Subject: Indoor teaching rover, 100 a year

Hello,

We run robotics courses in schools with our own rovers, and we repair them ourselves. We need a small indoor rover with a domed cover, a camera looking ahead and a laser scanner that sees all round. We want 100 a year, at no more than 600 euros each, electronics included.

It must stand on shelves 280 mm wide and deep and 270 mm high, and weigh at most 1.5 kg. It should turn round in a passage 350 mm wide, drive at 0.15 m/s and climb 5-degree ramps. Our skirtings are 50 mm high and stand 8 mm out; the wheels mustn't rub on them, whatever the angle at which the rover meets the wall. It must also notice a box 150 mm high straight ahead, which the scanner may look over.

It should run 1.8 hours on a charge, drawing 11.8 W at work, in rooms up to 30 °C. Keep the motor supply at 6 V, as on our other kits. We charge from USB-C, 5 V 3 A, with the cover shut. One push must stop the motors, whatever the program does.

We stock these parts, so please build around them:
- Raspberry Pi 5, 85 x 56 mm, holes 58 x 49 mm
- RPLIDAR A1 scanner, M2.5 holes in pairs 56 and 40 mm wide, 70 mm apart
- USB camera, 38 x 38 mm

Some rovers will later get two speakers of 100 x 45 x 21 mm; leave places for them.

Pupils lift the rovers by whatever they can grip and set them down hard. Teachers must get inside without tools. Our technicians should change a wheel, motor or scanner with hand tools in 20 minutes.

The maker is a small 3D-printing shop. Its filament printers have beds 240 mm wide and can't print rubbery materials.

Regards,
Course workshop

---

## What the courses ask of it

I size for 1.5 kg, or 14.7 N.

- **Ramp:** 14.7 x sin 5° = 1.3 N, plus 0.7 N of rolling drag at 5% of the weight, makes 2.0 N.
- **Set down hard:** three times the weight on one wheel, 44 N.
- **Grabbed:** the whole rover hangs from the dome or from the scanner.

## Turning in 350 mm

| Running gear | Result |
|---|---|
| Steered front wheels | Can't turn on the spot |
| Two driven wheels on the dome's axis, casters front and rear | Sweeps only 245 mm, but the two casters can lift the driven wheels between them at the foot of a ramp |
| **Two driven wheels at the rear, one ball caster in front** | Three supports stand on uneven floors without rocking; sweeps 307 mm |

The axle lies 31 mm behind the dome's axis and the caster 39 mm ahead of it. The sweep is 2 x (122.4 + 31) = 307 mm. I estimate the centre of mass 94 mm up and 35 mm ahead of the axle, so the rover tips backward at atan(35/94) = 20°.

## A dome wider than the printer

The tyres reach a radius of about 112 mm. With 8 mm of skirting, the dome needs a radius of at least 120 mm, which already fills the 240 mm bed. I make it 244.8 mm across, an overhang of 10 mm.

The dome is therefore sintered from nylon powder. An injection mould this wide would take a large share of the 60,000 euros that a year's rovers may cost. The bowl below is only 209.4 mm across and fits the filament bed.

## Seeing all round, and low ahead

A scanner in a slot under the cover would look past pillars. On the crown nothing stands in its way, and the height comes to 237.5 mm. Its beam runs 226 mm above the floor, over a 150 mm box, so a range sensor looks ahead beside the camera at 107 mm.

## Opening without tools

| Cover joint | Result |
|---|---|
| Screws | Need a tool, and get lost in class |
| Magnets | Strong enough for a jolt while the rover hangs from its dome, they take as hard a pull to open |
| **Twist lock** | Four lugs carry the weight; 30° opens it |

One lug is wider, so the dome goes on one way only. Two sprung fingers hold it locked, at an estimated 3 N m, about 25 N at the rim. A hard turn can pass on at most 7.4 N x 0.8 x 0.091 m = 0.5 N m through the tyres.

## Wheels and motors

The 43 mm tyres sit on N20 gearmotors: 6 V, 100 rpm, 0.03 N m rated.

| Per wheel | Value |
|---|---|
| Needed on the ramp | 2.0 x 0.0215 / 2 = 0.022 N m |
| Motor, rated | 0.03 N m |
| Driver's limit, at 0.2 A | 0.055 N m |
| Static load on the tyre | 14.7 x 35/70 / 2 = 3.7 N; the front gearbox bush takes more, since the wheel overhangs it |

At the limit the wheels push with 5.1 N. That tips with 5.1 x 94 = 480 N mm against 11.5 x 35 = 400 N mm at the estimated 1.17 kg, so a sudden reversal can lift the caster. It lasts about 0.10 s (0.45 m/s at 4.4 m/s²). The program should ramp its speed.

Under 44 N at the tyre's middle, the 30 x 3 mm arm between its ribs and the motor clamp sees 44 x 22.5 / 45 = 22 MPa, about half of what PETG bears along its layers.

## Two voltages

Two 18650 cells of 3.5 Ah on a bought supply board feed the 5 V side. That board gives no 6 V, so a step-up converter on the motor driver makes it from the 5 V rail. A latching red button opens the lead behind the converter, with no software in between.

Four AA cells could feed the motors instead, but they can't charge through the USB-C socket, rechargeable ones give only 4.8 V, and with their case they weigh 0.14 kg.

## Pieces

| Piece | Material | Process | What it asks of the shape |
|---|---|---|---|
| Dome | PA12 | sintered, rim down | open rim, so the powder falls out |
| Base | PETG | filament, floor down | wall 49° from upright, lug undersides at 45° |
| Drive plate | PETG | filament, top down | pad and ribs on one side |
| Tray | PETG | filament, underside down | posts and kerbs grow upward |
| Camera bracket | PETG | filament, on its back | everything grows from one flat |
| Lidar adapter | PETG | filament, flat face down | bridged screw recesses |
| Hub | PETG | filament, upright | crush ribs in the bore |
| Tyre | TPU | moulded | tread drawn by four slides |
| Motor driver | FR4 | circuit board | plugs onto the computer's header |

Only the tyre gets a mould, because the shop can't print it.

Bought: gearmotors with brackets, 20 mm ball caster, supply board, step-up converter, cooler, lithium cells, range sensor, buttons, USB-C panel socket, inserts and screws.

## Air and leads

Twenty slots of 3 x 26 mm in the bowl's rear let in air through about 1,500 mm². It leaves by 420 holes of 3 mm in the dome. The lower 210 also serve the speakers, which cover them, so the 210 above keep about as much area open as the slots have.

Camera, range sensor and scanner each have one lead to the base. The leads are tied to a saddle in each half, with a 350 mm coil between, so the dome can stand beside the base still plugged in.

## Assembly and repair

1. Clamp the motors under the plate, press on the wheels, stick on the caster.
2. Fit buttons and socket to the base. Stack plate, base and tray, and drive four M3 screws from below.
3. Stack supply board, computer and driver on the tray.
4. Screw the scanner to its adapter and that to the crown. Slide the camera bracket into the dome.
5. Plug in and tie the three leads, set the dome on and turn it.

A wheel pulls off its shaft. A motor needs two clamp screws and two terminal screws, with leads soldered to the spare beforehand. The scanner comes off on its adapter with three screws inside the dome; four more part the two.

## Check against the brief

| Target | Verdict |
|---|---|
| 280 x 280 x 270 mm | Met: 244.8 x 244.8 x 237.5 |
| 1.5 kg | Met by estimate without speakers: 1.17 kg. Not shown with them and their boards: 1.17 + 0.28 = 1.45 kg leaves only 3% on estimates; a complete rover must still be weighed, with speakers too |
| Turn in 350 mm | Met: 307 mm |
| 0.15 m/s | Met by calculation: 100 rpm at 6 V, less 7 for drag, gives 0.21 m/s on the level; about 0.18 m/s up the ramp |
| 5° ramp | Met by calculation: 0.022 of 0.03 N m |
| Skirting, 8 mm out and 50 mm high | Met: 10 mm overhang, rim 66 mm up |
| Box 150 mm high | Met straight ahead; the single sensor can miss narrow things to one side |
| 11.8 W | Not shown: 10.3 + 1.5 = 11.8 W at the motors' rated load, and the converter's 0.2 W makes it 12.0. Level driving needs a quarter of the rated torque, so it may stay within; the draw has to be measured, and the computer's load cut if it is over |
| 1.8 h | To be tested: 25.2 Wh x 0.88 / 12 W = 1.8 h, no margin. The cells drive the motors too, so they hold 3.5 Ah each; 3 Ah would give 21.6 x 0.88 / 12 = 1.6 h |
| 30 °C rooms | To be tested: I estimate the air inside at 12 K above the room. Speakers cover half the holes where it leaves, and the other half lie above them. The cells must stay below 45 °C while charging |
| 6 V motor supply | Met: the converter gives 6 V |
| USB-C, cover shut | Met: the socket in the bowl charges the two lithium cells, and there are no others |
| One-push stop | Missed in part: one push stops the drive motors, but the scanner keeps turning, and the buyer must be asked whether its motor has to stop too. The button also sits 36 mm in under the rim, found by feel. It must move to the dome's upper rear, in plain sight, with its wires in the coil. There the switch, 33 mm deep with its tabs, would meet the coil, and the saddles have no room for more wires; a new way for the coil and wider saddles have to be worked out. The model that follows lacks this move and can't be released without it |
| Stocked parts | Met for computer and scanner, which mount on their own holes; the camera's hole spacing isn't given, so the bracket's 28 x 28 mm has to be confirmed by the buyer |
| Speakers | Places and tie loops provided; fit to be tested |
| Hard handling | To be tested; the gearbox bushes are the only wheel bearings. Before release, 44 N at 10.5 mm from the gearbox must be set against the gearmotor's permitted side load, and the rover's 14.7 N against what the scanner's head can carry |
| Open without tools | Met |
| Repair in 20 minutes | To be tested; changing the lithium cells means lifting out three boards |
| 600 euros | Not costed; printing instead of large moulds, plain gearmotors and a single small mould serve it, but parts, prints, mould and assembly have yet to be priced and added up |

The motors have no encoders, so distance and heading come from the scanner.

design.py (build123d, millimetres) builds the pieces and their assembly, and ends with product, the parts list, where each made piece names the folder of its shop programs. Its other words: bodies: what moves as one, the first standing still; joins: how the copies of a body hold; joints: a tree, each at 0 in the pose drawn; holds_by: the pair that keeps a setting, or hand, or load; stops: copies that meet at the end of a range; couples: gears, screws, belts and cables; followers: pushed along until they touch; rolls: how it runs on the floor; cables: drawn only; order: each copy with the way it comes from, and how far; show: about six seconds of the product at work; along: threaded on before the wire is fixed; in_place: wound, tied or threaded where it sits; limbs: a latch, tab or flap that bends as part of its piece; yearly: how many are made in a year; spec: the ratings, loads, sizes and flows of such a product; drives: what moves each axis. Part 1 of 3:

FILE: design.py
"""Dome rover with lidar. The camera looks along -y, and the robot's left is +x."""

import math

from build123d import *


UP = (Align.CENTER, Align.CENTER, Align.MIN)
DOWN = (Align.CENTER, Align.CENTER, Align.MAX)
SIDES = (1, -1)  # left, right
WALL = 3
PLAY = 0.4  # between printed faces that slide
LEAD_IN = 0.4
LAYER = 0.2
PCB_T = 1.6
M2_CLEAR, M25_CLEAR, M3_CLEAR = 2.4, 2.7, 3.4
M2_PILOT, M3_PILOT = 1.7, 2.5  # for screws that form their own thread
INSERT_D, POST_INSERT_D, INSERT_L = 4, 3.5, 4  # seats of M3 and M2.5 heat-set inserts; the knurl melts into the wall

# Wheels
TYRE_D, CARCASS_D, WHEEL_W = 43, 36.4, 19
TYRE_STRETCH = 0.8  # on the diameter
TREADS, TREAD_W, TREAD_L, TREAD_SLANT, TREAD_PHASE = 12, 3.8, 10, 22, 10
TREAD_DRAFT, TREAD_SEGMENTS = 2, 4  # one flank of a block leans as its segment of the mould draws
HUB_D, HUB_POCKET_D, HUB_BOSS_D = 30, 24, 10
HUB_WEB, BEAD_D, BEAD_W = 5, 28.2, 3  # the bead that keeps the tyre on is the tyre's, not the hub's, so that both pins of its mould draw
HUB_BORE, HUB_PRESS, HUB_RIB_D, HUB_RIBS = 3.2, 0.1, 1.2, (200, 270, 340)  # the flat and three crush ribs grip the shaft
WHEEL_GAP = 1
AXLE_Y, AXLE_Z = 31, TYRE_D / 2

# N20 gearmotor and its bracket
MOTOR_W, MOTOR_H, GEARBOX_L, CAN_L, TAG_L, TAG_PITCH = 12, 10, 9, 15, 3, 8
SHAFT_D, SHAFT_FLAT, SHAFT_L, SHAFT_ROUND, BUSH_H = 3, 2.5, 10, 1.95, 0.7
CLAMP_L, CLAMP_W, CLAMP_WALL, CLAMP_EAR, CLAMP_PITCH = 11.5, 25, 1, 4, 18
NUT_AF, NUT_H, NUT_POCKET_AF = 4, 1.6, 4.1  # ISO 4032 M2

# Drive plate and caster
PLATE_D, PLATE_SPAN, PLATE_H = 124, 161, 7.5
ARM_W = 30
PAD_D, CASTER_Y = 41, -39
BALL_D, CASTER_AF, CASTER_SKIRT = 20, 36.5, 12
CASTER_SCREW_Y, CASTER_FLANGE, CASTER_PILOT = 15, 2, 1.9  # for 2.2 tapping screws
CHASSIS_BOLTS = [(sx * 30, sy * 37) for sx in SIDES for sy in SIDES]
RIB_L, RIB_T = 33, 3
LEAD_HOLE_X, LEAD_HOLE_D, LEAD_HOLE_MOUTH = 44, 10, 11.2  # motor leads
LEAD_HOLES = [(s * LEAD_HOLE_X, AXLE_Y) for s in SIDES]

# Base and twist lock; bearings are degrees from the front toward the left
BASE_D, BASE_H, BASE_SLOPE = 209.4, 41.5, 49
GUIDE_H, GUIDE_LAND = 3.5, 1  # a cone at 45 degrees above the lugs centres the dome
COLLAR_R, SEAT_H = 100.5, 36.4
RIM_LAND = 0.6  # blunts the bowl's edge
LOCK_TURN = 30
LUGS = [(60, 10), (150, 10), (240, 16), (330, 10)]  # bearing and span; the wide one keys the dome
LUG_FOOT, LUG_OUT, LUG_RAMP, LUG_RISE = 1.4, 3.1, 2.5, 0.8
LOCK_RING_R, LOCK_RING_H = 109, 5.5
NOTCH_SPARE, NOTCH_FLARE = 2, 1  # degrees: an entry notch is wider than its lug, and flares to both sides
DETENTS = {"left detent": 90, "right detent": 270}  # opposed, so that side play can't free them; about 3 N m to open
DETENT_SPAN, DETENT_T, DETENT_H, DETENT_SLIT, DETENT_LIFT = 15, 2.4, 12, 2, 0.5
NOSE_TIP, NOSE_BITE, NOSE_AHEAD = 1, 1.1, 5.5  # flanks at 45 degrees
RIDGE_END, RAMP_END = 1.7, 3.6  # degrees past the nose's seat
MARK_BEARING, MARK_L = 180, 8  # the base's tick meets the dome's short one to set it on, and its long one when locked
VENT_BEARINGS, VENTS, VENT_STEP, VENT_W, VENT_L = (142, 218), 10, 4.5, 3, 26  # air comes in here and leaves by the grilles

# Stop button, power button and charging socket, in the bowl's wall under the dome's rim
PANEL_Z, PANEL_T, PANEL_PLAY = 20, 4, 0.4
STOP_BEARING, POWER_BEARING, CHARGE_BEARING = 180, 283, 305
STOP_D, STOP_HEAD_D, STOP_HEAD_H, STOP_THREAD_L, STOP_DEPTH = 16, 18, 2, 15, 26
STOP_BUTTON_D, STOP_RAISE, STOP_TRAVEL, STOP_TAB_X, STOP_TAB_L = 12, 0.3, 2.5, 4, 7
POWER_D, POWER_HEAD_D, POWER_HEAD_H, POWER_THREAD_L, POWER_DEPTH = 12, 14, 1.5, 12, 18
POWER_BUTTON_D, POWER_RAISE, POWER_TRAVEL, POWER_TAB_X, POWER_TAB_L = 9, 2, 1.5, 2.5, 5
CHARGE_D, CHARGE_HEAD_D, CHARGE_THREAD_L, CHARGE_DEPTH = 16, 18, 11, 20
PANEL_NUT_H, PANEL_NUT_AT = 3, 2  # a nut is drawn for a panel of 2, and screwed back to the pad

# Dome
DOME_D, DOME_H = 244.8, 120
GROOVE_W, GROOVE_DEPTH = 1, 0.6
RING_GROOVES = (11.5, 37.4, 54.1, 73.2)  # latitudes
PANELS = 8
CAMERA_Z, CAMERA_PORT_D, CAMERA_RING_D, CAMERA_RING_BORE = 49, 24, 31.5, 25.5
RANGE_X, RANGE_Z, RANGE_PORT_D, RANGE_RING_D = 32, 41, 11, 17.5
RING_H = 1.2
GRILLE_BEARING, GRILLE_LATITUDE, UPPER_GRILLE_LATITUDE = 112.5, 24.5, 46.6  # speakers cover the lower grilles, and air leaves by the upper ones
GRILLE_ROWS, GRILLE_PITCH, GRILLE_ROW_PITCH, GRILLE_HOLE_D = (14, 15, 16, 15, 16, 15, 14), 5.2, 4.4, 3
LOOP_SPREAD, LOOP_RISE = 12, 12  # speaker tie loops, degrees from the grille's middle
CROWN_HOLE_D, CROWN_BOLT_R = 12, 16

# Harness: the dome's three leads are tied to a saddle in the dome and one in the base, with a loose coil between
LEAD_D, RANGE_LEAD_D, CHARGE_LEAD_D = 3.5, 2.6, 4
SADDLE_L, SADDLE_W, SADDLE_H, SADDLE_ROOF = 9, 10, 4.4, 2.2
HARNESS_TIE_W, HARNESS_TIE_T, HARNESS_GRIP = 2.5, 1, 0.3
DOME_SADDLE_BEARING, DOME_SADDLE_LATITUDE, BASE_SADDLE_BEARING = 335, 50, 30
COIL = [(295, 64, 146, 125), (250, 58, 139, 105), (205, 57, 132, 90), (160, 57, 124, 75), (115, 60, 114, 55), (76, 68, 93, 35), (52, 76, 66, 30)]  # bearing, radius, height, slant of the row
LANES = {"camera": -3.2, "range": 0, "lidar": 3.2}  # side by side in a row

# Camera bracket and its rail
BRACKET_W, BRACKET_H, BRACKET_DEPTH = 67, 61, 35.6
BRACKET_X0, BRACKET_Y, RAIL_FLOOR = -20.5, -80, 9.5
RAIL_X0, RAIL_X1, RAIL_MOUTH, RAIL_TOP = -15, 18, -101, 15.5
KEY_FOOT, KEY_NECK, KEY_H = 22, 16, 8
KEY_SCREWS, KEY_SCREW_SEAT = [(s * 4.5, -110) for s in SIDES], 5.5
LATCH_X0, LATCH_X1, LATCH_L, LATCH_ROOT_T, LATCH_TIP_T = 12.5, 26, 34, 2.2, 1.2
TOOTH_L, TOOTH_H, LATCH_LIFT = 4, 1.7, 1.9  # the tooth bites 1.3; a lip in the dome ends the arm's lift
RELEASE_AT, RELEASE_D = (25, -109), 13  # a finger goes up through the rim to the arm's tip
CAMERA_PCB, CAMERA_HOLES, CAMERA_STANDOFF = 38, 28, 4.4
LENS_D, LENS_L, LENS_THREAD, HOLDER_H = 14, 19, 12, 11  # M12 x 0.5 board lens
RANGE_PCB_W, RANGE_PCB_H = 28.5, 23
RANGE_CHIP_UP = 8  # the chip lies between the screws, at the end away from the socket
RANGE_HOLES, RANGE_PILOT_L = [(s * 9.5, RANGE_CHIP_UP) for s in SIDES], 5.5
RANGE_STANDOFF, RANGE_ROOM = 16.7, 0.8  # so near the wall that the port clears half-angles of 20 degrees from emitter and receiver
STANDOFF_D = 5
WINDOW_W, WINDOW_H, CAMERA_PLUG_DROP = 18, 22, 6

# Lidar adapter and lidar
ADAPTER_D, ADAPTER_T, ADAPTER_H, ADAPTER_ARM, ADAPTER_POST_D = 46, 4, 21.7, 8, 6.4
LIDAR_HOLES = [(28, -28), (-28, -28), (20, 42), (-20, 42)]  # RPLIDAR A1 pattern
LIDAR_SCREW_SEAT = 1.7
LIDAR_SCREW_CLEAR = 2.9  # ISO 273 medium for M2.5
DECK_T, DECK_W, DECK_FRONT, DECK_WAIST_Y = 5.5, 70, -38, -4
DECK_SIDE_R, DECK_FRONT_R, DECK_TAIL_R = 90, 72, 19
HEAD_D, HEAD_H, HEAD_Z = 70, 24, 5.9
HEAD_WALL, HEAD_TURN, OPTICS_X, OPTICS_Z = 1.5, 30, 13, 18
CASE_W, CASE_Y0, CASE_Y1, CASE_H, CASE_WALL = 56, -18.5, 26, 7.4, 1.2
DECK_FLOOR, BELT_Z, BELT_D, DRUM_D, PULLEY_D, PULLEY_Y = 2, 4, 2, 58, 12, 46
SCAN_MOTOR_D, SCAN_MOTOR_L = 24.4, 12.3  # 300 size can
BEARING_BORE, BEARING_D, BEARING_W = 17, 26, 5  # 6803
INDEX_TEETH, INDEX_R = 15, 22

# Tray and board stack
TRAY_D, TRAY_H, TRAY_BOSS_D, TRAY_BOSS_H, TRAY_POST_D = 123, 26, 9, 7, 7
PI_L, PI_W, PI_Y = 85, 56, -10
PI_HOLE_X, PI_HOLE_Y = 58, 49  # Raspberry Pi hole pattern
HAT_L, PIN_PITCH, PINS, HEADER_H, SOCKET_H = 65, 2.54, 20, 2.5, 13.5  # Raspberry Pi HAT, 16 above the computer
USB_Y, USB_Z, USB_OUT, NETWORK_Y = (1.1, 19), (4, 12), 3, -17.8
SPACER_H, SPACER_STUD, SPACER_DEPTH = 6, 6, 4.5
DRIVER_STANDOFF_H, DRIVER_STUD, DRIVER_DEPTH = HEADER_H + SOCKET_H, 5, 6
PROCESSOR_AT, PROCESSOR_W, PROCESSOR_H = (-9.5, -5), 17, 2.2
COOLER_L, COOLER_W, COOLER_X, COOLER_T, COOLER_PAD_T, FIN_H = 63.5, 42.5, -10, 1.5, 0.5, 7  # Raspberry Pi Active Cooler
COOLER_HOLES, COOLER_HOLE_D = [(-39, -18.5), (19, 18.5)], 3
FAN_W, FAN_H, FAN_AT, FAN_SOCKET_AT, FAN_SOCKET_H = 30, 7, (5, -3), (24.6, 24), 4.3
FAN_SCREWS, FAN_EAR = [(12, s * 12) for s in SIDES], 2.5
CHARGE_PORT_X, CHARGE_PORT_Z, BUTTON_SOCKET_Y = -20, PCB_T + 1.6, -14
LI_D, LI_L, LI_BAY_D, LI_PITCH, LI_HOLDER_L, LI_DROP = 18.4, 65, 18.7, 20, 77, 10.5  # 18650 cells run up to 18.6
TERMINAL_PITCH, TERMINAL_FRONT, TERMINAL_WIRE_Z = 5, 4, 3.6
TERMINAL_X, TERMINAL_Y = -27.5, {"stop": 12, "left": 0, "right": -12}
RANGE_SOCKET_AT, PH_PITCH = (12, -22.5), 2
CONVERTER_L, CONVERTER_W, CONVERTER_AT, CONVERTER_PITCH, CONVERTER_RISE = 20, 15, (5, 2), (16, 11), 2.5
TIE_W, TUNNEL_H = 4.8, 2.2  # ties of the optional speakers
SERIAL_L, SERIAL_W, SERIAL_Y, SERIAL_SOCKET_X, TAPE_T, KERB_T = 30, 18, -49, -7, 2, 1.6
PLUG_IN, PLUG_OUT, SOCKET_WALL = 4, 2.5, 0.5
PLUG_BODIES = {PH_PITCH: (2.9, 3.5), 1.25: (2, 2.2), 1: (2, 2)}  # JST PH, 1.25 and SH: length beyond the outer poles, and thickness
PLUG_GRIP = 0.02

# Heights and radii that follow
PLATE_Z = AXLE_Z + MOTOR_H / 2
BASE_Z = PLATE_Z + WALL
TRAY_Z = BASE_Z + WALL
RIM_Z = BASE_Z + SEAT_H
CROWN_Z = RIM_Z + DOME_H
DECK_Z = CROWN_Z + ADAPTER_H
DOME_R = DOME_D / 2
BOWL_FLARE = math.tan(math.radians(BASE_SLOPE))
FLOOR_R = BASE_D / 2 - (SEAT_H - RIM_LAND) * BOWL_FLARE
LEDGE_R = COLLAR_R + PLAY
DETENT_HALF = (LEDGE_R + DETENT_T / 2) * math.sin(math.radians(DETENT_SPAN / 2))
MOTOR_X = PLATE_SPAN / 2
CLAMP_SCREWS = [(s * (MOTOR_X - CLAMP_L / 2), AXLE_Y + k * CLAMP_PITCH / 2) for s in SIDES for k in SIDES]
CASTER_Z = BASE_Z - PLATE_H
CASTER_SCREWS = [(0, s * CASTER_SCREW_Y) for s in SIDES]
CROWN_BOLTS = [(CROWN_BOLT_R * math.sin(math.radians(a)), CROWN_BOLT_R * math.cos(math.radians(a))) for a in (0, 120, 240)]
HAT_X = (HAT_L - PI_L) / 2
HAT_HOLES = [(sx * PI_HOLE_X / 2, sy * PI_HOLE_Y / 2) for sy in SIDES for sx in SIDES]
PI_HOLES = [(HAT_X + x, y) for x, y in HAT_HOLES]
SUPPLY_Z = TRAY_Z + TRAY_H
PI_Z = SUPPLY_Z + PCB_T + SPACER_H
PI_TOP = PI_Z + PCB_T
DRIVER_Z = PI_TOP + DRIVER_STANDOFF_H
COOLER_Z = PROCESSOR_H + COOLER_PAD_T
SERIAL_Z = TRAY_Z + WALL + TAPE_T
CAMERA_Y = BRACKET_Y - WALL - CAMERA_STANDOFF
RANGE_Y = BRACKET_Y - WALL - RANGE_STANDOFF
RANGE_PCB_Z = RANGE_Z - RANGE_CHIP_UP
LATCH_Z = RAIL_TOP + PLAY
RANGE_SOCKET_Z = -PLUG_BODIES[PH_PITCH][1] / 2 - SOCKET_WALL
CAMERA_SCREWS = [(sx * CAMERA_HOLES / 2, sz * CAMERA_HOLES / 2) for sx in SIDES for sz in SIDES]


def polar(radius, bearing):
    return radius * math.sin(math.radians(bearing)), -radius * math.cos(math.radians(bearing))


def meridian(bearing):
    """The upright plane through the dome's axis, with x outward at that bearing."""
    return Plane.XZ.rotated((0, 0, bearing - 90))


def on_dome(bearing, latitude, radius=DOME_R):
    """The plane that touches a sphere there, with z outward and y toward the crown."""
    b, t = math.radians(bearing), math.radians(latitude)
    normal = Vector(math.sin(b) * math.cos(t), -math.cos(b) * math.cos(t), math.sin(t))
    return Plane(normal * radius, x_dir=(math.cos(b), math.sin(b), 0), z_dir=normal)


def on_bowl(bearing, height=PANEL_Z):
    """The plane that touches the bowl's outside there, with z outward and y up the slope."""
    b, t = math.radians(bearing), math.radians(BASE_SLOPE)
    normal = Vector(math.sin(b) * math.cos(t), -math.cos(b) * math.cos(t), -math.sin(t))
    return Plane((*polar(FLOOR_R + height * BOWL_FLARE, bearing), height), x_dir=(math.cos(b), math.sin(b), 0), z_dir=normal)


def inner_face(outside):
    """The wall's inside behind that plane, with z inward and x clockwise."""
    return Plane(outside.origin - outside.z_dir * WALL, x_dir=-outside.x_dir, z_dir=-outside.z_dir)


DOME_SADDLE = inner_face(on_dome(DOME_SADDLE_BEARING, DOME_SADDLE_LATITUDE))
BASE_SADDLE = inner_face(on_bowl(BASE_SADDLE_BEARING))


def arc_of(points, bearing, span):
    """A section of (radius, height) points, swept about the upright axis from that bearing."""
    with BuildPart() as swept:
        with BuildSketch(meridian(bearing)):
            Polygon(*points, align=None)
        revolve(axis=Axis.Z, revolution_arc=span)
    return swept.part


def nose_outline(grow):
    """A detent's nose, or its seat; x points outward from the collar's face."""
    tip, back = NOSE_TIP / 2, PLAY + 1
    half = [(-NOSE_BITE - grow, tip), (back, tip + back + NOSE_BITE + grow)]
    return half + [(x, -y) for x, y in reversed(half)]


def half_ball(radius):
    with BuildPart() as ball:
        with BuildSketch(meridian(180)):
            Circle(radius)
            Rectangle(radius + 1, radius + 1, align=Align.MIN, mode=Mode.INTERSECT)
        revolve(axis=Axis.Z)
    return ball.part


def bridge_steps(hole, pocket):
    """Over a pocket that opens to the bed: one layer spans it on both sides of the hole, and the next spans the slot."""
    with BuildPart() as steps:
        Box(hole, pocket, LAYER, align=UP)
        Box(hole, hole, 2 * LAYER, align=UP)
    return steps.part


def dovetail(grow, height):
    """Section of the bracket's key, or of its groove."""
    foot, neck, top = KEY_FOOT / 2 + grow, KEY_NECK / 2 + grow, RAIL_TOP - RAIL_FLOOR
    half = [(foot, 0), (foot, 0.8), (neck, top), (neck, height)]
    return half + [(-x, z) for x, z in reversed(half)]


def port_ring(x, z, outside, bore):
    """The raised ring round a port that runs straight ahead."""
    with BuildPart() as ring:
        with BuildSketch(Plane.XZ):
            with Locations((x, z)):
                Circle(outside / 2)
                Circle(bore / 2, mode=Mode.SUBTRACT)
        extrude(amount=DOME_D)
        add(half_ball(DOME_R + RING_H), mode=Mode.INTERSECT)
        add(half_ball(DOME_R - 1), mode=Mode.SUBTRACT)
    return ring.part


def panel_groove(low, high, bearing):
    """An upright groove between two latitudes."""
    with BuildPart() as groove:
        with BuildSketch(meridian(bearing)):
            Circle(DOME_R + 1)
            Circle(DOME_R - GROOVE_DEPTH + 0.1, mode=Mode.SUBTRACT)
            Polygon((0, 0), *[Vector(DOME_D, 0).rotate(Axis.Z, a) for a in (low, high)], align=None, mode=Mode.INTERSECT)
        extrude(amount=GROOVE_W / 2, both=True)
    return groove.part


def grille_holes(side, latitude):
    """Staggered rows of holes that all point at the dome's centre."""
    middle, holes = on_dome(side * GRILLE_BEARING, latitude), []
    for row, count in enumerate(GRILLE_ROWS):
        for k in range(count):
            way = middle.from_local_coords(((k - (count - 1) / 2) * GRILLE_PITCH, (row - len(GRILLE_ROWS) // 2) * GRILLE_ROW_PITCH, 0)).normalized()
            holes.append(Plane(way * (DOME_R - WALL / 2), z_dir=way).location)
    return holes


def saddle():
    """A bridge on a wall at z = 0: the leads lie on it along x, and a tie passes under its roof."""
    with BuildPart() as bridge:
        with Locations((0, 0, SADDLE_H)):
            Box(SADDLE_L, SADDLE_W, SADDLE_H + 1, align=DOWN)
        with Locations((0, 0, SADDLE_H - SADDLE_ROOF)):
            Box(HARNESS_TIE_W + 1, SADDLE_W, HARNESS_TIE_T + 0.8, align=DOWN, mode=Mode.SUBTRACT)
    return bridge.part


def notch_flare(bearing, span):
    """The funnel under a lug's entry notch."""
    with BuildPart() as funnel:
        for z, grow, radius in ((0, NOTCH_FLARE, LEDGE_R + LUG_OUT + LEAD_IN), (LUG_FOOT, 0, LEDGE_R + LUG_OUT)):
            with BuildSketch(Plane.XY.offset(z)):
                with BuildLine():
                    first, middle, last = [polar(radius, b) for b in (bearing - grow, bearing + span / 2, bearing + span + grow)]
                    ThreePointArc(first, middle, last)
                    Polyline(last, polar(LEDGE_R - 2, bearing + span + grow), polar(LEDGE_R - 2, bearing - grow), first)
                make_face()
        loft(ruled=True)
    return funnel.part


def rail_block():
    """The block on the ledge that takes the camera bracket."""
    with BuildPart() as rail:
        with Locations((RAIL_X0, RAIL_MOUTH, 0)):
            Box(RAIL_X1 - RAIL_X0, DOME_R, RAIL_TOP, align=(Align.MIN, Align.MAX, Align.MIN))
        with Locations((LATCH_X0, BRACKET_Y - LATCH_L + 2 * TOOTH_L, LATCH_Z + LATCH_TIP_T + LATCH_LIFT + 0.2)):  # lip over the latch's tip
            Box(LATCH_X1 - LATCH_X0, DOME_R, WALL, align=(Align.MIN, Align.MAX, Align.MIN))
        add(half_ball(DOME_R - WALL / 2), mode=Mode.INTERSECT)
        mouth = Plane.XZ.offset(-RAIL_MOUTH).shift_origin((0, RAIL_MOUTH, RAIL_FLOOR))
        with BuildSketch(mouth):
            Polygon(*dovetail(PLAY, KEY_H), align=None)
        extrude(amount=BRACKET_DEPTH + RAIL_MOUTH - BRACKET_Y, mode=Mode.SUBTRACT)
        for grow, depth in ((PLAY + 0.8, 0), (PLAY, 1.5)):  # lead-in
            with BuildSketch(mouth.offset(depth)):
                Polygon(*dovetail(grow, KEY_H), align=None)
        loft(ruled=True, mode=Mode.SUBTRACT)
        with Locations((LATCH_X0 - PLAY, BRACKET_Y - LATCH_L + TOOTH_L / 2, RAIL_TOP)):  # notch for the latch's tooth
            Box(RAIL_X1, TOOTH_L + 2 * PLAY, TOOTH_H, align=(Align.MIN, Align.CENTER, Align.MAX), mode=Mode.SUBTRACT)
    return rail.part


def make_dome():
    with BuildPart() as dome:
        with BuildSketch(meridian(180)):
            Circle(DOME_R)
            Rectangle(DOME_D, DOME_H, align=Align.MIN, mode=Mode.INTERSECT)
            with BuildSketch(mode=Mode.SUBTRACT):
                Circle(DOME_R - WALL)
                with Locations((0, WALL)):
                    Rectangle(DOME_D, DOME_H - 2 * WALL, align=Align.MIN, mode=Mode.INTERSECT)
            Rectangle(LOCK_RING_R, LOCK_RING_H, align=Align.MIN)  # ledge and lock ring
            Rectangle(LEDGE_R, LOCK_RING_H, align=Align.MIN, mode=Mode.SUBTRACT)
            Polygon((LEDGE_R - 1, 0), (LEDGE_R + LEAD_IN, 0), (LEDGE_R - 1, 1 + LEAD_IN), align=None, mode=Mode.SUBTRACT)
            for latitude in RING_GROOVES:
                with PolarLocations(DOME_R, 1, latitude):
                    Rectangle(2 * GROOVE_DEPTH, GROOVE_W, mode=Mode.SUBTRACT)
        revolve(axis=Axis.Z)

        # Panels: the two middle bands are staggered; no groove stands at the camera or over a grille
        step = 360 / PANELS
        lower = [k * step for k in range(1, PANELS)]
        upper = [s * (k + 0.5) * step for s in SIDES for k in range(PANELS // 2) if (k + 0.5) * step != GRILLE_BEARING]
        add([panel_groove(*RING_GROOVES[0:2], b) for b in lower] + [panel_groove(*RING_GROOVES[1:3], b) for b in upper], mode=Mode.SUBTRACT)

        # Ticks at the rear of the rim, for "locked" and "set on"
        tick = math.degrees(MARK_L / DOME_R)
        add([panel_groove(-1, tick, MARK_BEARING), panel_groove(-1, tick / 2, MARK_BEARING - LOCK_TURN)], mode=Mode.SUBTRACT)

        # Ports
        add([port_ring(0, CAMERA_Z, CAMERA_RING_D, CAMERA_RING_BORE), port_ring(RANGE_X, RANGE_Z, RANGE_RING_D, RANGE_PORT_D - 1)])
        with BuildSketch(Plane.XZ):
            with Locations((0, CAMERA_Z)):
                Circle(CAMERA_PORT_D / 2)
            with Locations((RANGE_X, RANGE_Z)):
                Circle(RANGE_PORT_D / 2)
        extrude(amount=DOME_D, mode=Mode.SUBTRACT)
        with BuildSketch(Plane.XZ):  # room for the corner of the range sensor's board
            with Locations((RANGE_X, RANGE_PCB_Z)):
                RectangleRounded(RANGE_PCB_W + 2 * RANGE_ROOM, RANGE_PCB_H + 2 * RANGE_ROOM, 1.5 + RANGE_ROOM)
        extrude(amount=PCB_T + RANGE_ROOM - RANGE_Y, mode=Mode.SUBTRACT)

        # Twist lock: a track for each lug, with its flared entry notch and a stop at each end
        outer, flank, slack = LEDGE_R + LUG_OUT, LUG_FOOT - 1, 0.05
        for bearing, span in LUGS:
            start = bearing - span / 2 - LOCK_TURN - slack
            add(arc_of([(LEDGE_R - 1, flank), (outer, LUG_FOOT + LUG_OUT), (outer, LOCK_RING_H + 1), (LEDGE_R - 1, LOCK_RING_H + 1)], start, span + LOCK_TURN + 2 * slack), mode=Mode.SUBTRACT)
            add(arc_of([(LEDGE_R - 1, -1), (outer, -1), (outer, LOCK_RING_H), (LEDGE_R - 1, LOCK_RING_H)], start, span + NOTCH_SPARE), mode=Mode.SUBTRACT)
            add(notch_flare(start, span + NOTCH_SPARE), mode=Mode.SUBTRACT)

        # Detents: fingers cut free in the lock ring, whose noses drop into the base's collar
        back = LEDGE_R + DETENT_T
        for bearing in DETENTS.values():
            root = bearing - DETENT_SPAN / 2
            for r1, start, span in ((back, root, DETENT_SPAN), (LOCK_RING_R, root - 5, 5)):  # the finger, and the block at its root
                add(arc_of([(LEDGE_R, 1), (r1, 1), (r1, DETENT_H), (LEDGE_R, DETENT_H)], start, span))
            with BuildSketch():
                with PolarLocations(COLLAR_R, 1, bearing + NOSE_AHEAD - 90):
                    Polygon(*reversed(nose_outline(0)), align=None)
            extrude(amount=LOCK_RING_H)
            for r0, r1, top, start, span in ((back, back + DETENT_SLIT, LOCK_RING_H + 1, root, DETENT_SPAN + 1), (LEDGE_R - 2, back + 1, DETENT_LIFT, root, DETENT_SPAN + 0.5),
                                             (LEDGE_R - 2, back + 1, LOCK_RING_H + 1, root + DETENT_SPAN, 1)):
                add(arc_of([(r0, -1), (r1, -1), (r1, top), (r0, top)], start, span), mode=Mode.SUBTRACT)

        with Locations(DOME_SADDLE):
            add(saddle())

        add(rail_block())
        with Locations(*[Location((x, y, 0), (180, 0, 0)) for x, y in KEY_SCREWS]):
            CounterBoreHole(M3_CLEAR / 2, 3.2, KEY_SCREW_SEAT, RAIL_FLOOR + 1)
        with Locations(RELEASE_AT):
            Cylinder(RELEASE_D / 2, LOCK_RING_H, align=UP, mode=Mode.SUBTRACT)

        # Loops for the ties of the optional speakers
        with Locations(*[on_dome(s * GRILLE_BEARING + u * LOOP_SPREAD, GRILLE_LATITUDE + v * LOOP_RISE, DOME_R - WALL).location for s in SIDES for u in SIDES for v in SIDES]):
            with Locations((0, 0, 1)):
                Box(TIE_W + 6, 4, TUNNEL_H + 3.2, align=DOWN)
            with Locations((0, 0, -0.2)):
                Box(TIE_W + 1.2, 5, TUNNEL_H, align=DOWN, mode=Mode.SUBTRACT)

        # Crown: the lidar's lead and the adapter's screws
        with Locations((0, 0, DOME_H)):
            Hole(CROWN_HOLE_D / 2, 2 * WALL)
            with Locations(*CROWN_BOLTS):
                Hole(M3_CLEAR / 2, 2 * WALL)

        with Locations(*[hole for t in (GRILLE_LATITUDE, UPPER_GRILLE_LATITUDE) for s in SIDES for hole in grille_holes(s, t)]):
            Cylinder(GRILLE_HOLE_D / 2, WALL + 1, mode=Mode.SUBTRACT)
    return dome.part


def lug_section(back):
    """A lug with an underside at 45 degrees, set back toward the collar at its ramp."""
    foot = SEAT_H + LUG_FOOT + back
    tip = COLLAR_R + LUG_OUT - back
    return [(COLLAR_R - 1, foot - 1), (tip, SEAT_H + LUG_FOOT + LUG_OUT), (tip, BASE_H), (COLLAR_R - 1, BASE_H)]


def make_base():
    inside_r = FLOOR_R - WALL / math.cos(math.radians(BASE_SLOPE))
    bore, top = COLLAR_R - WALL, BASE_H + GUIDE_H
    lip = bore - GUIDE_H + GUIDE_LAND
    with BuildPart() as base:
        with BuildSketch(meridian(180)):
            Polygon((0, 0), (FLOOR_R, 0), (BASE_D / 2, SEAT_H - RIM_LAND), (BASE_D / 2, SEAT_H), (COLLAR_R, SEAT_H), (COLLAR_R, BASE_H), (COLLAR_R - GUIDE_H, top),
                    (lip, top), (lip, top - GUIDE_LAND), (bore, BASE_H), (bore, (bore - inside_r) / BOWL_FLARE), (inside_r + WALL * BOWL_FLARE, WALL), (0, WALL), align=None)
        revolve(axis=Axis.Z)

        for bearing, span in LUGS:
            add(arc_of(lug_section(0), bearing - span / 2, span - LUG_RAMP))
            for back, at in ((0, span / 2 - LUG_RAMP), (LUG_RISE, span / 2)):
                with BuildSketch(meridian(bearing + at)):
                    Polygon(*lug_section(back), align=None)
            loft(ruled=True)

        # For each detent a seat, a ridge, a gentle ramp and a channel in which the nose runs free
        deep, clear = COLLAR_R - NOSE_BITE - PLAY, COLLAR_R + 1
        for bearing in DETENTS.values():
            seat = bearing + NOSE_AHEAD
            with BuildSketch(Plane.XY.offset(SEAT_H)):
                with PolarLocations(COLLAR_R, 1, seat - 90):
                    Polygon(*reversed(nose_outline(0.1)), align=None)
                Polygon(polar(COLLAR_R, seat + RIDGE_END), polar(clear, seat + RIDGE_END), polar(clear, seat + RAMP_END + 1), polar(deep + 0.5, seat + RAMP_END + 1),
                        polar(deep, seat + RAMP_END), align=None)
            extrude(amount=top - SEAT_H, mode=Mode.SUBTRACT)
            add(arc_of([(deep, SEAT_H), (clear, SEAT_H), (clear, top), (deep, top)], seat + RAMP_END, LOCK_TURN - 2), mode=Mode.SUBTRACT)

        # Flat pads for the buttons and the socket, air inlets, the tick and the harness's saddle
        for bearing, d in ((STOP_BEARING, STOP_D), (POWER_BEARING, POWER_D), (CHARGE_BEARING, CHARGE_D)):
            with Locations(on_bowl(bearing)):
                Cylinder(d / 2 + 4, PANEL_T, align=DOWN)
                Cylinder((d + PANEL_PLAY) / 2, PANEL_T, align=DOWN, mode=Mode.SUBTRACT)
        with BuildSketch(*[on_bowl(middle + (k - (VENTS - 1) / 2) * VENT_STEP) for middle in VENT_BEARINGS for k in range(VENTS)]):
            SlotOverall(VENT_L, VENT_W, rotation=90)
        extrude(amount=WALL + 1, both=True, mode=Mode.SUBTRACT)
        with Locations(on_bowl(MARK_BEARING, SEAT_H - RIM_LAND)):
            Box(GROOVE_W, MARK_L, 2 * GROOVE_DEPTH, align=(Align.CENTER, Align.MAX, Align.CENTER), mode=Mode.SUBTRACT)
        with Locations(BASE_SADDLE):
            add(saddle())

        with Locations((0, 0, WALL)):
            with Locations(*CHASSIS_BOLTS):
                Hole(M3_CLEAR / 2, WALL + 1)
            with Locations(*LEAD_HOLES):
                Hole(LEAD_HOLE_D / 2, WALL + 1)
    return base.part


def make_drive_plate():
    """The top face lies on z = 0."""
    with BuildPart() as plate:
        with BuildSketch() as outline:
            Circle(PLATE_D / 2)
            with Locations((0, AXLE_Y)):
                RectangleRounded(PLATE_SPAN, ARM_W, 3)
            fillet([v for v in outline.vertices() if abs(math.hypot(v.X, v.Y) - PLATE_D / 2) < 0.01 and v.Y > 1], 5)
        extrude(amount=-WALL)
        with Locations((0, CASTER_Y, 0)):
            Cylinder(PAD_D / 2, PLATE_H, align=DOWN)
        with Locations(*[(s * (MOTOR_X - CLAMP_L - 1 - RIB_L / 2), AXLE_Y + k * (MOTOR_W + RIB_T + PLAY) / 2, 0) for s in SIDES for k in SIDES]):
            Box(RIB_L, RIB_T, PLATE_H, align=DOWN)  # ribs that stiffen the arms and line the motors up
        with Locations(*CHASSIS_BOLTS):
            Hole(M3_CLEAR / 2)
        with Locations(*[Location((x, y, -WALL), (180, 0, 0)) for x, y in LEAD_HOLES]):
            CounterSinkHole(LEAD_HOLE_D / 2, LEAD_HOLE_MOUTH / 2, WALL + 1, 90)
        with Locations(*CLAMP_SCREWS):
            Hole(M2_CLEAR / 2)
        with BuildSketch():  # nut pockets
            with Locations(*CLAMP_SCREWS):
                RegularPolygon(NUT_POCKET_AF / 2, 6, major_radius=False)
        extrude(amount=-NUT_H, mode=Mode.SUBTRACT)
        with Locations(*[Location((x, y, -NUT_H), (180, 0, 0)) for x, y in CLAMP_SCREWS]):
            add(bridge_steps(M2_CLEAR, NUT_POCKET_AF), mode=Mode.SUBTRACT)
        with Locations(*[(x, CASTER_Y + y, -PLATE_H) for x, y in CASTER_SCREWS]):
            Cylinder(CASTER_PILOT / 2, 6, align=UP, mode=Mode.SUBTRACT)
    return plate.part


def make_tray():
    with BuildPart() as tray:
        Cylinder(TRAY_D / 2, WALL, align=UP)
        chamfer(tray.edges().group_by(Axis.Z)[0], LEAD_IN)

        with Locations(*[(x, PI_Y + y, 0) for x, y in PI_HOLES]):
            Cylinder(TRAY_POST_D / 2, TRAY_H, align=UP)
            with Locations((0, 0, WALL)):
                Cone(TRAY_POST_D / 2 + 1.5, TRAY_POST_D / 2, 2, align=UP)
            with Locations((0, 0, TRAY_H)):
                Hole(POST_INSERT_D / 2, INSERT_L + 1.6)
        with BuildSketch():  # kerbs that place the serial board; its plug passes between them
            with Locations((0, SERIAL_Y)):
                RectangleRounded(SERIAL_L + 2 * (PLAY + KERB_T), SERIAL_W + 2 * (PLAY + KERB_T), 3)
                Rectangle(SERIAL_L + 2 * PLAY, SERIAL_W + 2 * PLAY, mode=Mode.SUBTRACT)
                Rectangle(2 * SERIAL_L, SERIAL_W - 5, mode=Mode.SUBTRACT)
        extrude(amount=WALL + TAPE_T + PCB_T)
        with Locations(*CHASSIS_BOLTS):
            Cylinder(TRAY_BOSS_D / 2, TRAY_BOSS_H, align=UP)
            Cylinder(INSERT_D / 2, INSERT_L + 1.4, align=UP, mode=Mode.SUBTRACT)
        with Locations(*[(x, y, WALL) for x, y in LEAD_HOLES]):
            CounterSinkHole(LEAD_HOLE_D / 2, LEAD_HOLE_MOUTH / 2, WALL + 1, 90)
    return tray.part


def make_camera_bracket():
    """The back lies on y = 0 and the key's sole on z = 0."""
    x1, camera_z, range_z = BRACKET_X0 + BRACKET_W, CAMERA_Z - RAIL_FLOOR, RANGE_PCB_Z - RAIL_FLOOR
    latch_z = LATCH_Z - RAIL_FLOOR
    face = Plane.XZ.offset(WALL)
    with BuildPart() as bracket:
        with BuildSketch(Plane.XZ) as back:
            Polygon((BRACKET_X0, 0), (LATCH_X1, 0), (x1, range_z - 3), (x1, range_z + RANGE_PCB_H / 2 + 3), (-BRACKET_X0, BRACKET_H), (BRACKET_X0, BRACKET_H), align=None)
            fillet(back.vertices(), 3)
            with Locations((0, camera_z)):
                RectangleRounded(WINDOW_W, WINDOW_H, 2, mode=Mode.SUBTRACT)
        extrude(amount=WALL)

        with BuildSketch(face):  # dovetail key
            Polygon(*dovetail(0, KEY_H), align=None)
        extrude(amount=BRACKET_DEPTH - WALL)
        chamfer(bracket.faces().sort_by(Axis.Y)[0].edges(), LEAD_IN)
        with BuildSketch(*[Plane.YZ.offset(s * (KEY_NECK / 2 - 2)) for s in SIDES]):  # gussets
            Polygon((-WALL, KEY_H), (-WALL, KEY_H + 13), (-WALL - 18, KEY_H), align=None)
        extrude(amount=1.2, both=True)
        with Locations(*[Location((x, y - BRACKET_Y, 0), (180, 0, 0)) for x, y in KEY_SCREWS]):
            CounterSinkHole(M3_PILOT / 2, M3_PILOT / 2 + LEAD_IN, KEY_H + 1, 90)

        # Latch: a tapered arm with a flared root, and a tooth with a ramp in front and a square catch behind
        with BuildSketch(Plane.YZ.offset(LATCH_X0)):
            root = latch_z + LATCH_ROOT_T
            Polygon((-WALL, latch_z - 1), (-WALL - 3, latch_z), (-LATCH_L, latch_z), (-LATCH_L, latch_z + LATCH_TIP_T), (-WALL - 3, root), (-WALL, root + 1), align=None)
        extrude(amount=LATCH_X1 - LATCH_X0)
        with BuildSketch(Plane.YZ.offset(LATCH_X0)):
            catch = TOOTH_L - LATCH_L
            Polygon((catch, latch_z), (catch, latch_z - TOOTH_H), (catch - 1.6, latch_z - TOOTH_H), (-LATCH_L, latch_z), align=None)
        extrude(amount=RAIL_X1 - LATCH_X0)

        for spots, height, depth in (([(x, camera_z + z) for x, z in CAMERA_SCREWS], CAMERA_STANDOFF, CAMERA_STANDOFF + WALL),
                                     ([(RANGE_X + x, range_z + z) for x, z in RANGE_HOLES], RANGE_STANDOFF, RANGE_PILOT_L)):
            with Locations(face):
                with Locations(*spots):
                    Cylinder(STANDOFF_D / 2, height, align=UP)
                    Cone(STANDOFF_D / 2 + 1, STANDOFF_D / 2, 2, align=UP)
                    with Locations((0, 0, height)):
                        Cylinder(M2_PILOT / 2, depth, align=DOWN, mode=Mode.SUBTRACT)
    return bracket.part


def make_lidar_adapter():
    with BuildPart() as adapter:
        with BuildSketch():
            Circle(ADAPTER_D / 2)
            for x, y in LIDAR_HOLES:
                SlotCenterPoint((x * 0.6, y * 0.6), (x, y), ADAPTER_ARM)
            Circle(CROWN_HOLE_D / 2, mode=Mode.SUBTRACT)
            with Locations(*CROWN_BOLTS):
                Circle(INSERT_D / 2, mode=Mode.SUBTRACT)
        extrude(amount=ADAPTER_T)
        with Locations(*LIDAR_HOLES):
            Cylinder(ADAPTER_POST_D / 2, ADAPTER_H, align=UP)
        with Locations(*[Location((x, y, 0), (180, 0, 0)) for x, y in LIDAR_HOLES]):
            CounterBoreHole(LIDAR_SCREW_CLEAR / 2, 2.6, LIDAR_SCREW_SEAT, ADAPTER_H)  # sunk screw heads
        with Locations(*[(x, y, LIDAR_SCREW_SEAT) for x, y in LIDAR_HOLES]):
            add(bridge_steps(LIDAR_SCREW_CLEAR, 5.2), mode=Mode.SUBTRACT)
    return adapter.part


def wheel_seat(shrink):
    """The groove in the hub's barrel, or the tyre's bead, as (radius, height) points."""
    r, bead, middle = (HUB_D - shrink) / 2, (BEAD_D - shrink) / 2, WHEEL_W / 2
    ramp = 1.5 * (r - bead)
    return [(r, middle - BEAD_W / 2 - ramp), (bead, middle - BEAD_W / 2), (bead, middle + BEAD_W / 2), (r, middle + BEAD_W / 2 + ramp)]


def make_hub():
    """The inner face lies on z = 0."""
    r = HUB_D / 2
    with BuildPart() as hub:
        with BuildSketch(Plane.XZ):
            Polygon((0, 0), (r - LEAD_IN, 0), (r, LEAD_IN), *wheel_seat(0), (r, WHEEL_W), (HUB_POCKET_D / 2, WHEEL_W), (HUB_POCKET_D / 2, HUB_WEB + 1), (HUB_POCKET_D / 2 - 1, HUB_WEB),
                    (HUB_BOSS_D / 2 + 1, HUB_WEB), (HUB_BOSS_D / 2, HUB_WEB + 1), (HUB_BOSS_D / 2, WHEEL_W), (0, WHEEL_W), align=None)
        revolve(axis=Axis.Z)
        with BuildSketch():  # D bore for the N20 shaft
            Circle(HUB_BORE / 2)
            with Locations((0, SHAFT_FLAT - (SHAFT_D + HUB_PRESS) / 2)):
                Rectangle(HUB_BORE, HUB_BORE, align=(Align.CENTER, Align.MIN), mode=Mode.SUBTRACT)
            for angle in HUB_RIBS:
                with PolarLocations((SHAFT_D - HUB_PRESS + HUB_RIB_D) / 2, 1, angle):
                    Circle(HUB_RIB_D / 2, mode=Mode.SUBTRACT)
        extrude(amount=WHEEL_W, mode=Mode.SUBTRACT)
        with BuildSketch(Plane.XZ):  # lead-in, and room for the shaft's round root, whose step sets the wheel's gap
            step, edge = SHAFT_ROUND - WHEEL_GAP, HUB_BORE / 2 + 0.05
            Polygon((0, 0), (edge + LEAD_IN, 0), (edge, LEAD_IN), (edge, step - 0.15), (0, step - 0.15 + edge), align=None)
        revolve(axis=Axis.Z, mode=Mode.SUBTRACT)
    return hub.part


def tread_block(way, turn):
    """One slanted block, from the tyre's middle on z = 0 to its round shoulder above (1) or below (-1)."""
    root, tip, side = CARCASS_D / 2, TYRE_D / 2, way * WHEEL_W / 2
    heel, shoulder = (root + 0.4, side), (tip, side - way * (tip - root))
    half, slant = TREAD_W / 2 / math.cos(math.radians(TREAD_SLANT)), math.tan(math.radians(TREAD_SLANT))
    segment = 360 / TREAD_SEGMENTS
    lean = (turn + segment / 2) % segment - segment / 2
    if abs(lean) == segment / 2:  # two segments meet on this block, and each forms one flank
        lean = 0
    with BuildPart() as block:
        with BuildSketch(meridian(turn)):
            with BuildLine():
                Polyline(shoulder, (tip, -side), (root - 1, -side), (root - 1, side), heel)
                RadiusArc(heel, shoulder, 4 * way)
            make_face()
        revolve(axis=Axis.Z, revolution_arc=180)
        for depth in (0, tip - root + 2):
            grow, shift = depth * math.tan(math.radians(TREAD_DRAFT)), depth * math.tan(math.radians(lean))
            back, front = min(shift, 0) - half - grow, max(shift, 0) + half + grow
            inner, outer = side - way * (TREAD_L + grow), side + way
            with BuildSketch(Plane.YZ.rotated((0, 0, turn)).offset(tip - depth)) as outline:
                Polygon(*[(u + way * (z - side / 2) * slant, z) for u, z in ((back, inner), (front, inner), (front, outer), (back, outer))[::way]], align=None)
                fillet(outline.vertices(), 0.6)
        loft(ruled=True, mode=Mode.INTERSECT)
    return block.part


def make_tyre():
    r = (HUB_D - TYRE_STRETCH) / 2
    with BuildPart() as tyre:
        with BuildSketch(Plane.XZ):
            Polygon((r + LEAD_IN, 0), (CARCASS_D / 2, 0), (CARCASS_D / 2, WHEEL_W), (r + LEAD_IN, WHEEL_W), (r, WHEEL_W - LEAD_IN), *reversed(wheel_seat(TYRE_STRETCH)), (r, LEAD_IN), align=None)
        revolve(axis=Axis.Z)
        with Locations((0, 0, WHEEL_W / 2)):
            for way, stagger in ((-1, 0), (1, 180 / TREADS)):
                add([tread_block(way, stagger + k * 360 / TREADS) for k in range(TREADS)])
    return tyre.part


def header_pins():
    return GridLocations(PIN_PITCH, PIN_PITCH, PINS, 2)


def make_motor_driver():
    """The bare board, to the Raspberry Pi HAT outline."""
    with BuildPart() as board:
        with BuildSketch():
            RectangleRounded(HAT_L, PI_W, 3)
            with Locations(*HAT_HOLES):
                Circle(M25_CLEAR / 2, mode=Mode.SUBTRACT)
            with Locations((0, PI_HOLE_Y / 2)):
                with header_pins():
                    Circle(0.5, mode=Mode.SUBTRACT)
            with Locations(*[(TERMINAL_X, y) for y in TERMINAL_Y.values()]):
                with GridLocations(1, TERMINAL_PITCH, 1, 2):
                    Circle(0.65, mode=Mode.SUBTRACT)
            with Locations(RANGE_SOCKET_AT):
                with GridLocations(PH_PITCH, 1, 4, 1):
                    Circle(0.375, mode=Mode.SUBTRACT)
            with Locations(CONVERTER_AT):
                with GridLocations(*CONVERTER_PITCH, 2, 2):
                    Circle(0.5, mode=Mode.SUBTRACT)
        extrude(amount=PCB_T)
    return board.part

# ---- Bought: running gear ----

def make_gearmotor():
    """The gearbox's front lies on z = 0."""
    with BuildPart() as motor:
        Box(MOTOR_W, MOTOR_H, 1.5, align=DOWN)
        with Locations((0, 0, 1 - GEARBOX_L)):
            Box(MOTOR_W, MOTOR_H, 1, align=DOWN)
        with Locations(*[(s * (MOTOR_W / 2 - 1.1), s * (1.1 - MOTOR_H / 2), -0.5) for s in SIDES]):
            Cylinder(1, GEARBOX_L - 1, align=DOWN)  # posts between the plates
        with Locations((-1.8, -1.8, 0.8 - GEARBOX_L)):
            Cylinder(2.9, 3.2, align=UP)  # a middle gear
        Cylinder(2, BUSH_H, align=UP)  # output bush
        Cylinder(SHAFT_D / 2 + 0.03, 4, mode=Mode.SUBTRACT)
        with BuildSketch(Plane.XY.offset(-GEARBOX_L)):
            Circle(MOTOR_W / 2)
            Rectangle(MOTOR_W + 1, MOTOR_H, mode=Mode.INTERSECT)
        extrude(amount=-CAN_L)
        with Locations((0, 0, -GEARBOX_L - CAN_L)):
            Cylinder(2.5, 1, align=DOWN)  # rear bearing
            with GridLocations(TAG_PITCH, 1, 2, 1):
                Box(0.4, 1.8, TAG_L, align=DOWN)  # solder tags
    return motor.part


def make_gearmotor_shaft():
    with BuildPart() as shaft:
        with BuildSketch(Plane.XY.offset(-4.5)):  # the last gear
            Circle(3.3)
            with PolarLocations(3.5, 22):
                Rectangle(0.9, 0.5)
        extrude(amount=2.8)
        with Locations((0, 0, -4.5)):
            Cylinder(SHAFT_D / 2, SHAFT_L + 4.5, align=UP)
        with Locations((0, SHAFT_FLAT - SHAFT_D / 2, SHAFT_ROUND)):
            Box(SHAFT_D, SHAFT_D, SHAFT_L, align=(Align.CENTER, Align.MIN, Align.MIN), mode=Mode.SUBTRACT)
    return shaft.part


def make_motor_bracket():
    """In the gearmotor's coordinates; its ears seat on y = -MOTOR_H / 2."""
    with BuildPart() as clamp:
        with BuildSketch():
            with Locations((0, -MOTOR_H / 2)):
                Rectangle(MOTOR_W + 2 * CLAMP_WALL, MOTOR_H + CLAMP_WALL, align=(Align.CENTER, Align.MIN))
                Rectangle(CLAMP_W, CLAMP_EAR, align=(Align.CENTER, Align.MIN))
            Rectangle(MOTOR_W, MOTOR_H, mode=Mode.SUBTRACT)
        extrude(amount=-CLAMP_L)
        fillet(clamp.edges().filter_by(Axis.Y).filter_by(lambda e: abs(e.center().X) > CLAMP_W / 2 - 0.1), 4)
        with Locations((0, MOTOR_H / 2, -1.6)):  # rib between the gearbox plates, which holds the motor endwise
            Box(6, 1, GEARBOX_L - 2.7, align=(Align.CENTER, Align.MAX, Align.MAX))
        with Locations(*[Location((s * CLAMP_PITCH / 2, 0, -CLAMP_L / 2), (90, 0, 0)) for s in SIDES]):
            Hole(M2_CLEAR / 2)
    return clamp.part


def make_caster():
    """The adhesive face lies on z = 0."""
    centre = BALL_D / 2 - CASTER_Z
    with BuildPart() as housing:
        with BuildSketch():
            RegularPolygon(CASTER_AF / 2, 6, major_radius=False, rotation=30)
        extrude(amount=-CASTER_SKIRT)
        with Locations((0, 0, -CASTER_SKIRT)):
            Cone(BALL_D / 2, BALL_D / 2 + 2, 4, align=DOWN)  # the lip that keeps the ball in
        with Locations((0, 0, centre)):
            Sphere(BALL_D / 2 + 0.1, mode=Mode.SUBTRACT)
        with Locations(*[Location((x, y, -CASTER_SKIRT), (180, 0, 0)) for x, y in CASTER_SCREWS]):
            CounterBoreHole(1.25, 2.5, CASTER_SKIRT - CASTER_FLANGE, CASTER_SKIRT)
    return housing.part


def make_caster_ball():
    with BuildPart() as ball:
        Sphere(BALL_D / 2)
    return ball.part


# ---- Bought: lidar, with the deck's underside on z = 0 ----

def make_lidar_deck():
    with BuildPart() as deck:
        with BuildSketch() as outline:
            with Locations((0, DECK_FRONT + DECK_FRONT_R)):
                Circle(DECK_FRONT_R)
            for s in SIDES:
                with Locations(Location((s * (DECK_W / 2 - DECK_SIDE_R), DECK_WAIST_Y), 90)):
                    Circle(DECK_SIDE_R, mode=Mode.INTERSECT)
            fillet(outline.vertices().sort_by(Axis.Y)[-1], DECK_TAIL_R)
            fillet(outline.vertices().filter_by(lambda v: v.Y < -25 and abs(v.X) > 20), 2.5)
        extrude(amount=DECK_T)
        with BuildSketch(Plane.XY.offset(DECK_FLOOR)):  # well for the belt
            Circle(DRUM_D / 2 + 2.5)
            with Locations((0, PULLEY_Y)):
                Circle(PULLEY_D / 2 + 2.5)
            Polygon(*belt_tangents(2.5), align=None)
        extrude(amount=DECK_T, mode=Mode.SUBTRACT)
        with Locations((0, 0, DECK_FLOOR)):  # bearing seat
            Cylinder(BEARING_D / 2 + 1.5, BEARING_W + 0.8, align=DOWN)
            Cylinder(BEARING_D / 2, BEARING_W, align=DOWN, mode=Mode.SUBTRACT)
            Hole(BEARING_D / 2 - 1)
            with Locations((0, -INDEX_R)):  # light barrier for the index teeth
                with GridLocations(1, 4, 1, 2):
                    Box(4, 1.6, 3.2, align=UP)
        with Locations((0, PULLEY_Y)):
            Hole(3)
        with Locations(*LIDAR_HOLES):
            Hole(1.25)
    return deck.part


def make_lidar_case():
    with BuildPart() as case:
        with Locations((0, (CASE_Y0 + CASE_Y1) / 2)):
            Box(CASE_W, CASE_Y1 - CASE_Y0, CASE_H, align=DOWN)
            Box(CASE_W - 2 * CASE_WALL, CASE_Y1 - CASE_Y0 - 2 * CASE_WALL, CASE_H - CASE_WALL, align=DOWN, mode=Mode.SUBTRACT)
        with Locations((0, 0, -CASE_H)):  # socket for the lead
            Box(*plug_size(7, 1.25), CASE_WALL, align=UP, mode=Mode.SUBTRACT)
    return case.part


def make_lidar_board():
    """Motor driver, power coil and data receiver."""
    with BuildPart() as board:
        with Locations((0, (CASE_Y0 + CASE_Y1) / 2, CASE_WALL - CASE_H)):
            Box(CASE_W - 2 * CASE_WALL, CASE_Y1 - CASE_Y0 - 2 * CASE_WALL, 1, align=UP)
            with Locations((-20, 8, 1), (20, 8, 1), (20, -10, 1)):
                Box(6, 8, 1.5, align=UP)
        with Locations((0, 0, CASE_WALL - CASE_H + 1)):
            Cylinder(6.5, 8, align=UP)
        with Locations((0, 0, CASE_WALL - CASE_H)):
            Box(*[size - PLUG_GRIP for size in plug_size(7, 1.25)], PLUG_IN - CASE_WALL, align=UP, mode=Mode.SUBTRACT)
        with Locations((0, 0, 0)):
            Cylinder(4, 5, align=UP, mode=Mode.SUBTRACT)
    return board.part


def make_lidar_motor():
    with BuildPart() as motor:
        Cylinder(SCAN_MOTOR_D / 2, SCAN_MOTOR_L, align=DOWN)
        fillet(motor.edges().filter_by(GeomType.CIRCLE), 0.9)
        Cylinder(3, 1.2, align=UP)
        with Locations((0, 0, 1.2)):
            Hole(1.02, 9)
        with Locations(*[(s * 3, 1 - SCAN_MOTOR_D / 2, 2 - SCAN_MOTOR_L) for s in SIDES]):
            Box(1.5, 2.5, 0.4, align=(Align.CENTER, Align.MAX, Align.CENTER))  # solder tags
    return motor.part


def make_lidar_pulley():
    with BuildPart() as pulley:
        with BuildSketch(Plane.XZ):
            with Locations((0, BELT_Z)):
                Rectangle(PULLEY_D / 2 + 0.8, BELT_D + 1.2, align=(Align.MIN, Align.CENTER))
                Rectangle(1, BELT_Z + 7.7, align=(Align.MIN, Align.MAX))  # motor shaft
            with Locations((PULLEY_D / 2, BELT_Z)):
                Circle(BELT_D / 2, mode=Mode.SUBTRACT)
                Rectangle(BELT_D, BELT_D, align=(Align.MIN, Align.CENTER), mode=Mode.SUBTRACT)
        revolve(axis=Axis.Z)
    return pulley.part


def belt_tangents(grow):
    """Where the straight runs leave the drum and the pulley."""
    a = math.asin((DRUM_D - PULLEY_D) / 2 / PULLEY_Y)
    drum, pulley = [((d / 2 + grow) * math.cos(a), y + (d / 2 + grow) * math.sin(a)) for d, y in ((DRUM_D, 0), (PULLEY_D, PULLEY_Y))]
    return drum, pulley, (-pulley[0], pulley[1]), (-drum[0], drum[1])


def make_lidar_belt():
    a, b, c, d = belt_tangents(0)
    with BuildPart() as belt:
        with BuildLine() as middle:
            Line(a, b)
            ThreePointArc(b, (0, PULLEY_Y + PULLEY_D / 2), c)
            Line(c, d)
            ThreePointArc(d, (0, -DRUM_D / 2), a)
        with BuildSketch(Plane(a, z_dir=Vector(b) - Vector(a))):
            Circle(BELT_D / 2)
        sweep(path=middle.wire())
    return belt.part


def bearing_ring(bore, outside):
    with BuildPart() as ring:
        Cylinder(outside / 2, BEARING_W, align=DOWN)
        Hole(bore / 2)
    return ring.part


def make_lidar_outer_ring():
    return bearing_ring(BEARING_BORE + 3.1, BEARING_D)


def make_lidar_inner_ring():
    return bearing_ring(BEARING_BORE, BEARING_BORE + 3)


def make_lidar_turntable():
    hub, low, drum = BEARING_BORE / 2, DECK_FLOOR - BEARING_W, DRUM_D / 2
    with BuildPart() as table:
        with BuildSketch(Plane.XZ):
            Polygon((hub - 1.3, low - 0.8), (hub + 0.6, low - 0.8), (hub + 0.6, low), (hub, low), (hub, DECK_FLOOR), (hub + 1, DECK_FLOOR), (hub + 1, HEAD_Z),
                    (drum - 2.5, HEAD_Z), (drum - 2.5, DECK_FLOOR + 0.4), (drum + 0.8, DECK_FLOOR + 0.4), (drum + 0.8, HEAD_Z),
                    (HEAD_D / 2 - HEAD_WALL, HEAD_Z), (HEAD_D / 2 - HEAD_WALL, HEAD_Z + HEAD_WALL), (hub - 1.3, HEAD_Z + HEAD_WALL), align=None)
            with Locations((drum, BELT_Z)):
                Circle(BELT_D / 2, mode=Mode.SUBTRACT)
                Rectangle(BELT_D, BELT_D, align=(Align.MIN, Align.CENTER), mode=Mode.SUBTRACT)
        revolve(axis=Axis.Z)
        with Locations((0, 0, HEAD_Z)):
            for k in range(INDEX_TEETH):  # the narrow tooth marks the zero
                with PolarLocations(INDEX_R, 1, k * 360 / INDEX_TEETH):
                    Box(1, 4.5 if k else 2.5, 3, align=DOWN)
    return table.part


def lidar_beams():
    """Where laser and receiver look out, along +y, and their diameters."""
    return [(Plane((s * OPTICS_X, 0, OPTICS_Z), z_dir=(0, 1, 0)), d) for s, d in ((1, 6), (-1, 11))]


def make_lidar_optics():
    """Head board with laser and receiver."""
    with BuildPart() as optics:
        with Locations((0, 0, HEAD_Z + HEAD_WALL)):
            Cylinder(HEAD_D / 2 - 5, 1.2, align=UP)
            Box(2 * OPTICS_X + 16, 12, OPTICS_Z - HEAD_Z + 5.5, align=UP)
            with Locations((0, -17, 0)):
                Box(10, 10, 2.6, align=UP)
        for beam, d in lidar_beams():
            with Locations(beam):
                Cylinder(d / 2, 26, align=UP)
    return optics.part


def make_lidar_cap():
    with BuildPart() as cap:
        with Locations((0, 0, HEAD_Z)):
            Cylinder(HEAD_D / 2, HEAD_H, align=UP)
            Cylinder(HEAD_D / 2 - HEAD_WALL, HEAD_H - HEAD_WALL, align=UP, mode=Mode.SUBTRACT)
        for beam, d in lidar_beams():
            with Locations(beam):
                Cylinder(d / 2 + 1, HEAD_D, align=UP, mode=Mode.SUBTRACT)
    return cap.part



def plug_size(poles, pitch):
    beyond, thickness = PLUG_BODIES[pitch]
    return (poles - 1) * pitch + beyond, thickness


def wire_plug(poles, pitch, shrink=0):
    """A crimp housing that points to +z; the socket's mouth lies on z = 0, and one cut corner keys it."""
    w, t = [size - shrink for size in plug_size(poles, pitch)]
    with BuildPart() as plug:
        with BuildSketch():
            Polygon((-w / 2, -t / 2), (w / 2, -t / 2), (w / 2, t / 2 - 0.8), (w / 2 - 0.8, t / 2), (-w / 2, t / 2), align=None)
        extrude(amount=PLUG_IN)
        Box(w + 1, t + 0.6, PLUG_OUT, align=DOWN)
    return plug.part


def wire_socket(poles, pitch, height):
    """Its base lies on z = 0, and it opens to +z."""
    w, t = plug_size(poles, pitch)
    with BuildPart() as socket:
        Box(w + 2 * SOCKET_WALL, t + 2 * SOCKET_WALL, height, align=UP)
        with Locations(Location((0, 0, height), (180, 0, 0))):
            add(wire_plug(poles, pitch, PLUG_GRIP), mode=Mode.SUBTRACT)
    return socket.part


def make_camera_plug():
    return wire_plug(4, 1.25)


def make_range_plug():
    return wire_plug(4, PH_PITCH)


def make_lidar_plug():
    return wire_plug(7, 1.25)


def make_fan_plug():
    return wire_plug(4, 1)


def make_button_plug():
    return wire_plug(2, 1.25)


def make_camera_board():
    """Its back lies on z = 0, and it looks along +z."""
    with BuildPart() as board:
        with BuildSketch():
            RectangleRounded(CAMERA_PCB, CAMERA_PCB, 1.5)
            with Locations(*CAMERA_SCREWS):
                Circle(1.1, mode=Mode.SUBTRACT)
        extrude(amount=PCB_T)
        with Locations((0, 0, PCB_T)):  # lens holder over the sensor
            Box(LENS_D + 2, LENS_D + 2, 4, align=UP)
            Cylinder(LENS_D / 2, HOLDER_H, align=UP)
            Cylinder(LENS_THREAD / 2, HOLDER_H, align=UP, mode=Mode.SUBTRACT)
            Box(6, 6, 0.8, align=UP)
        with Locations((0, 4, 0)):
            Box(8, 8, 1, align=DOWN)
        with Locations(Location((0, -CAMERA_PLUG_DROP, 0), (180, 0, 0))):
            add(wire_socket(4, 1.25, 5))
    return board.part
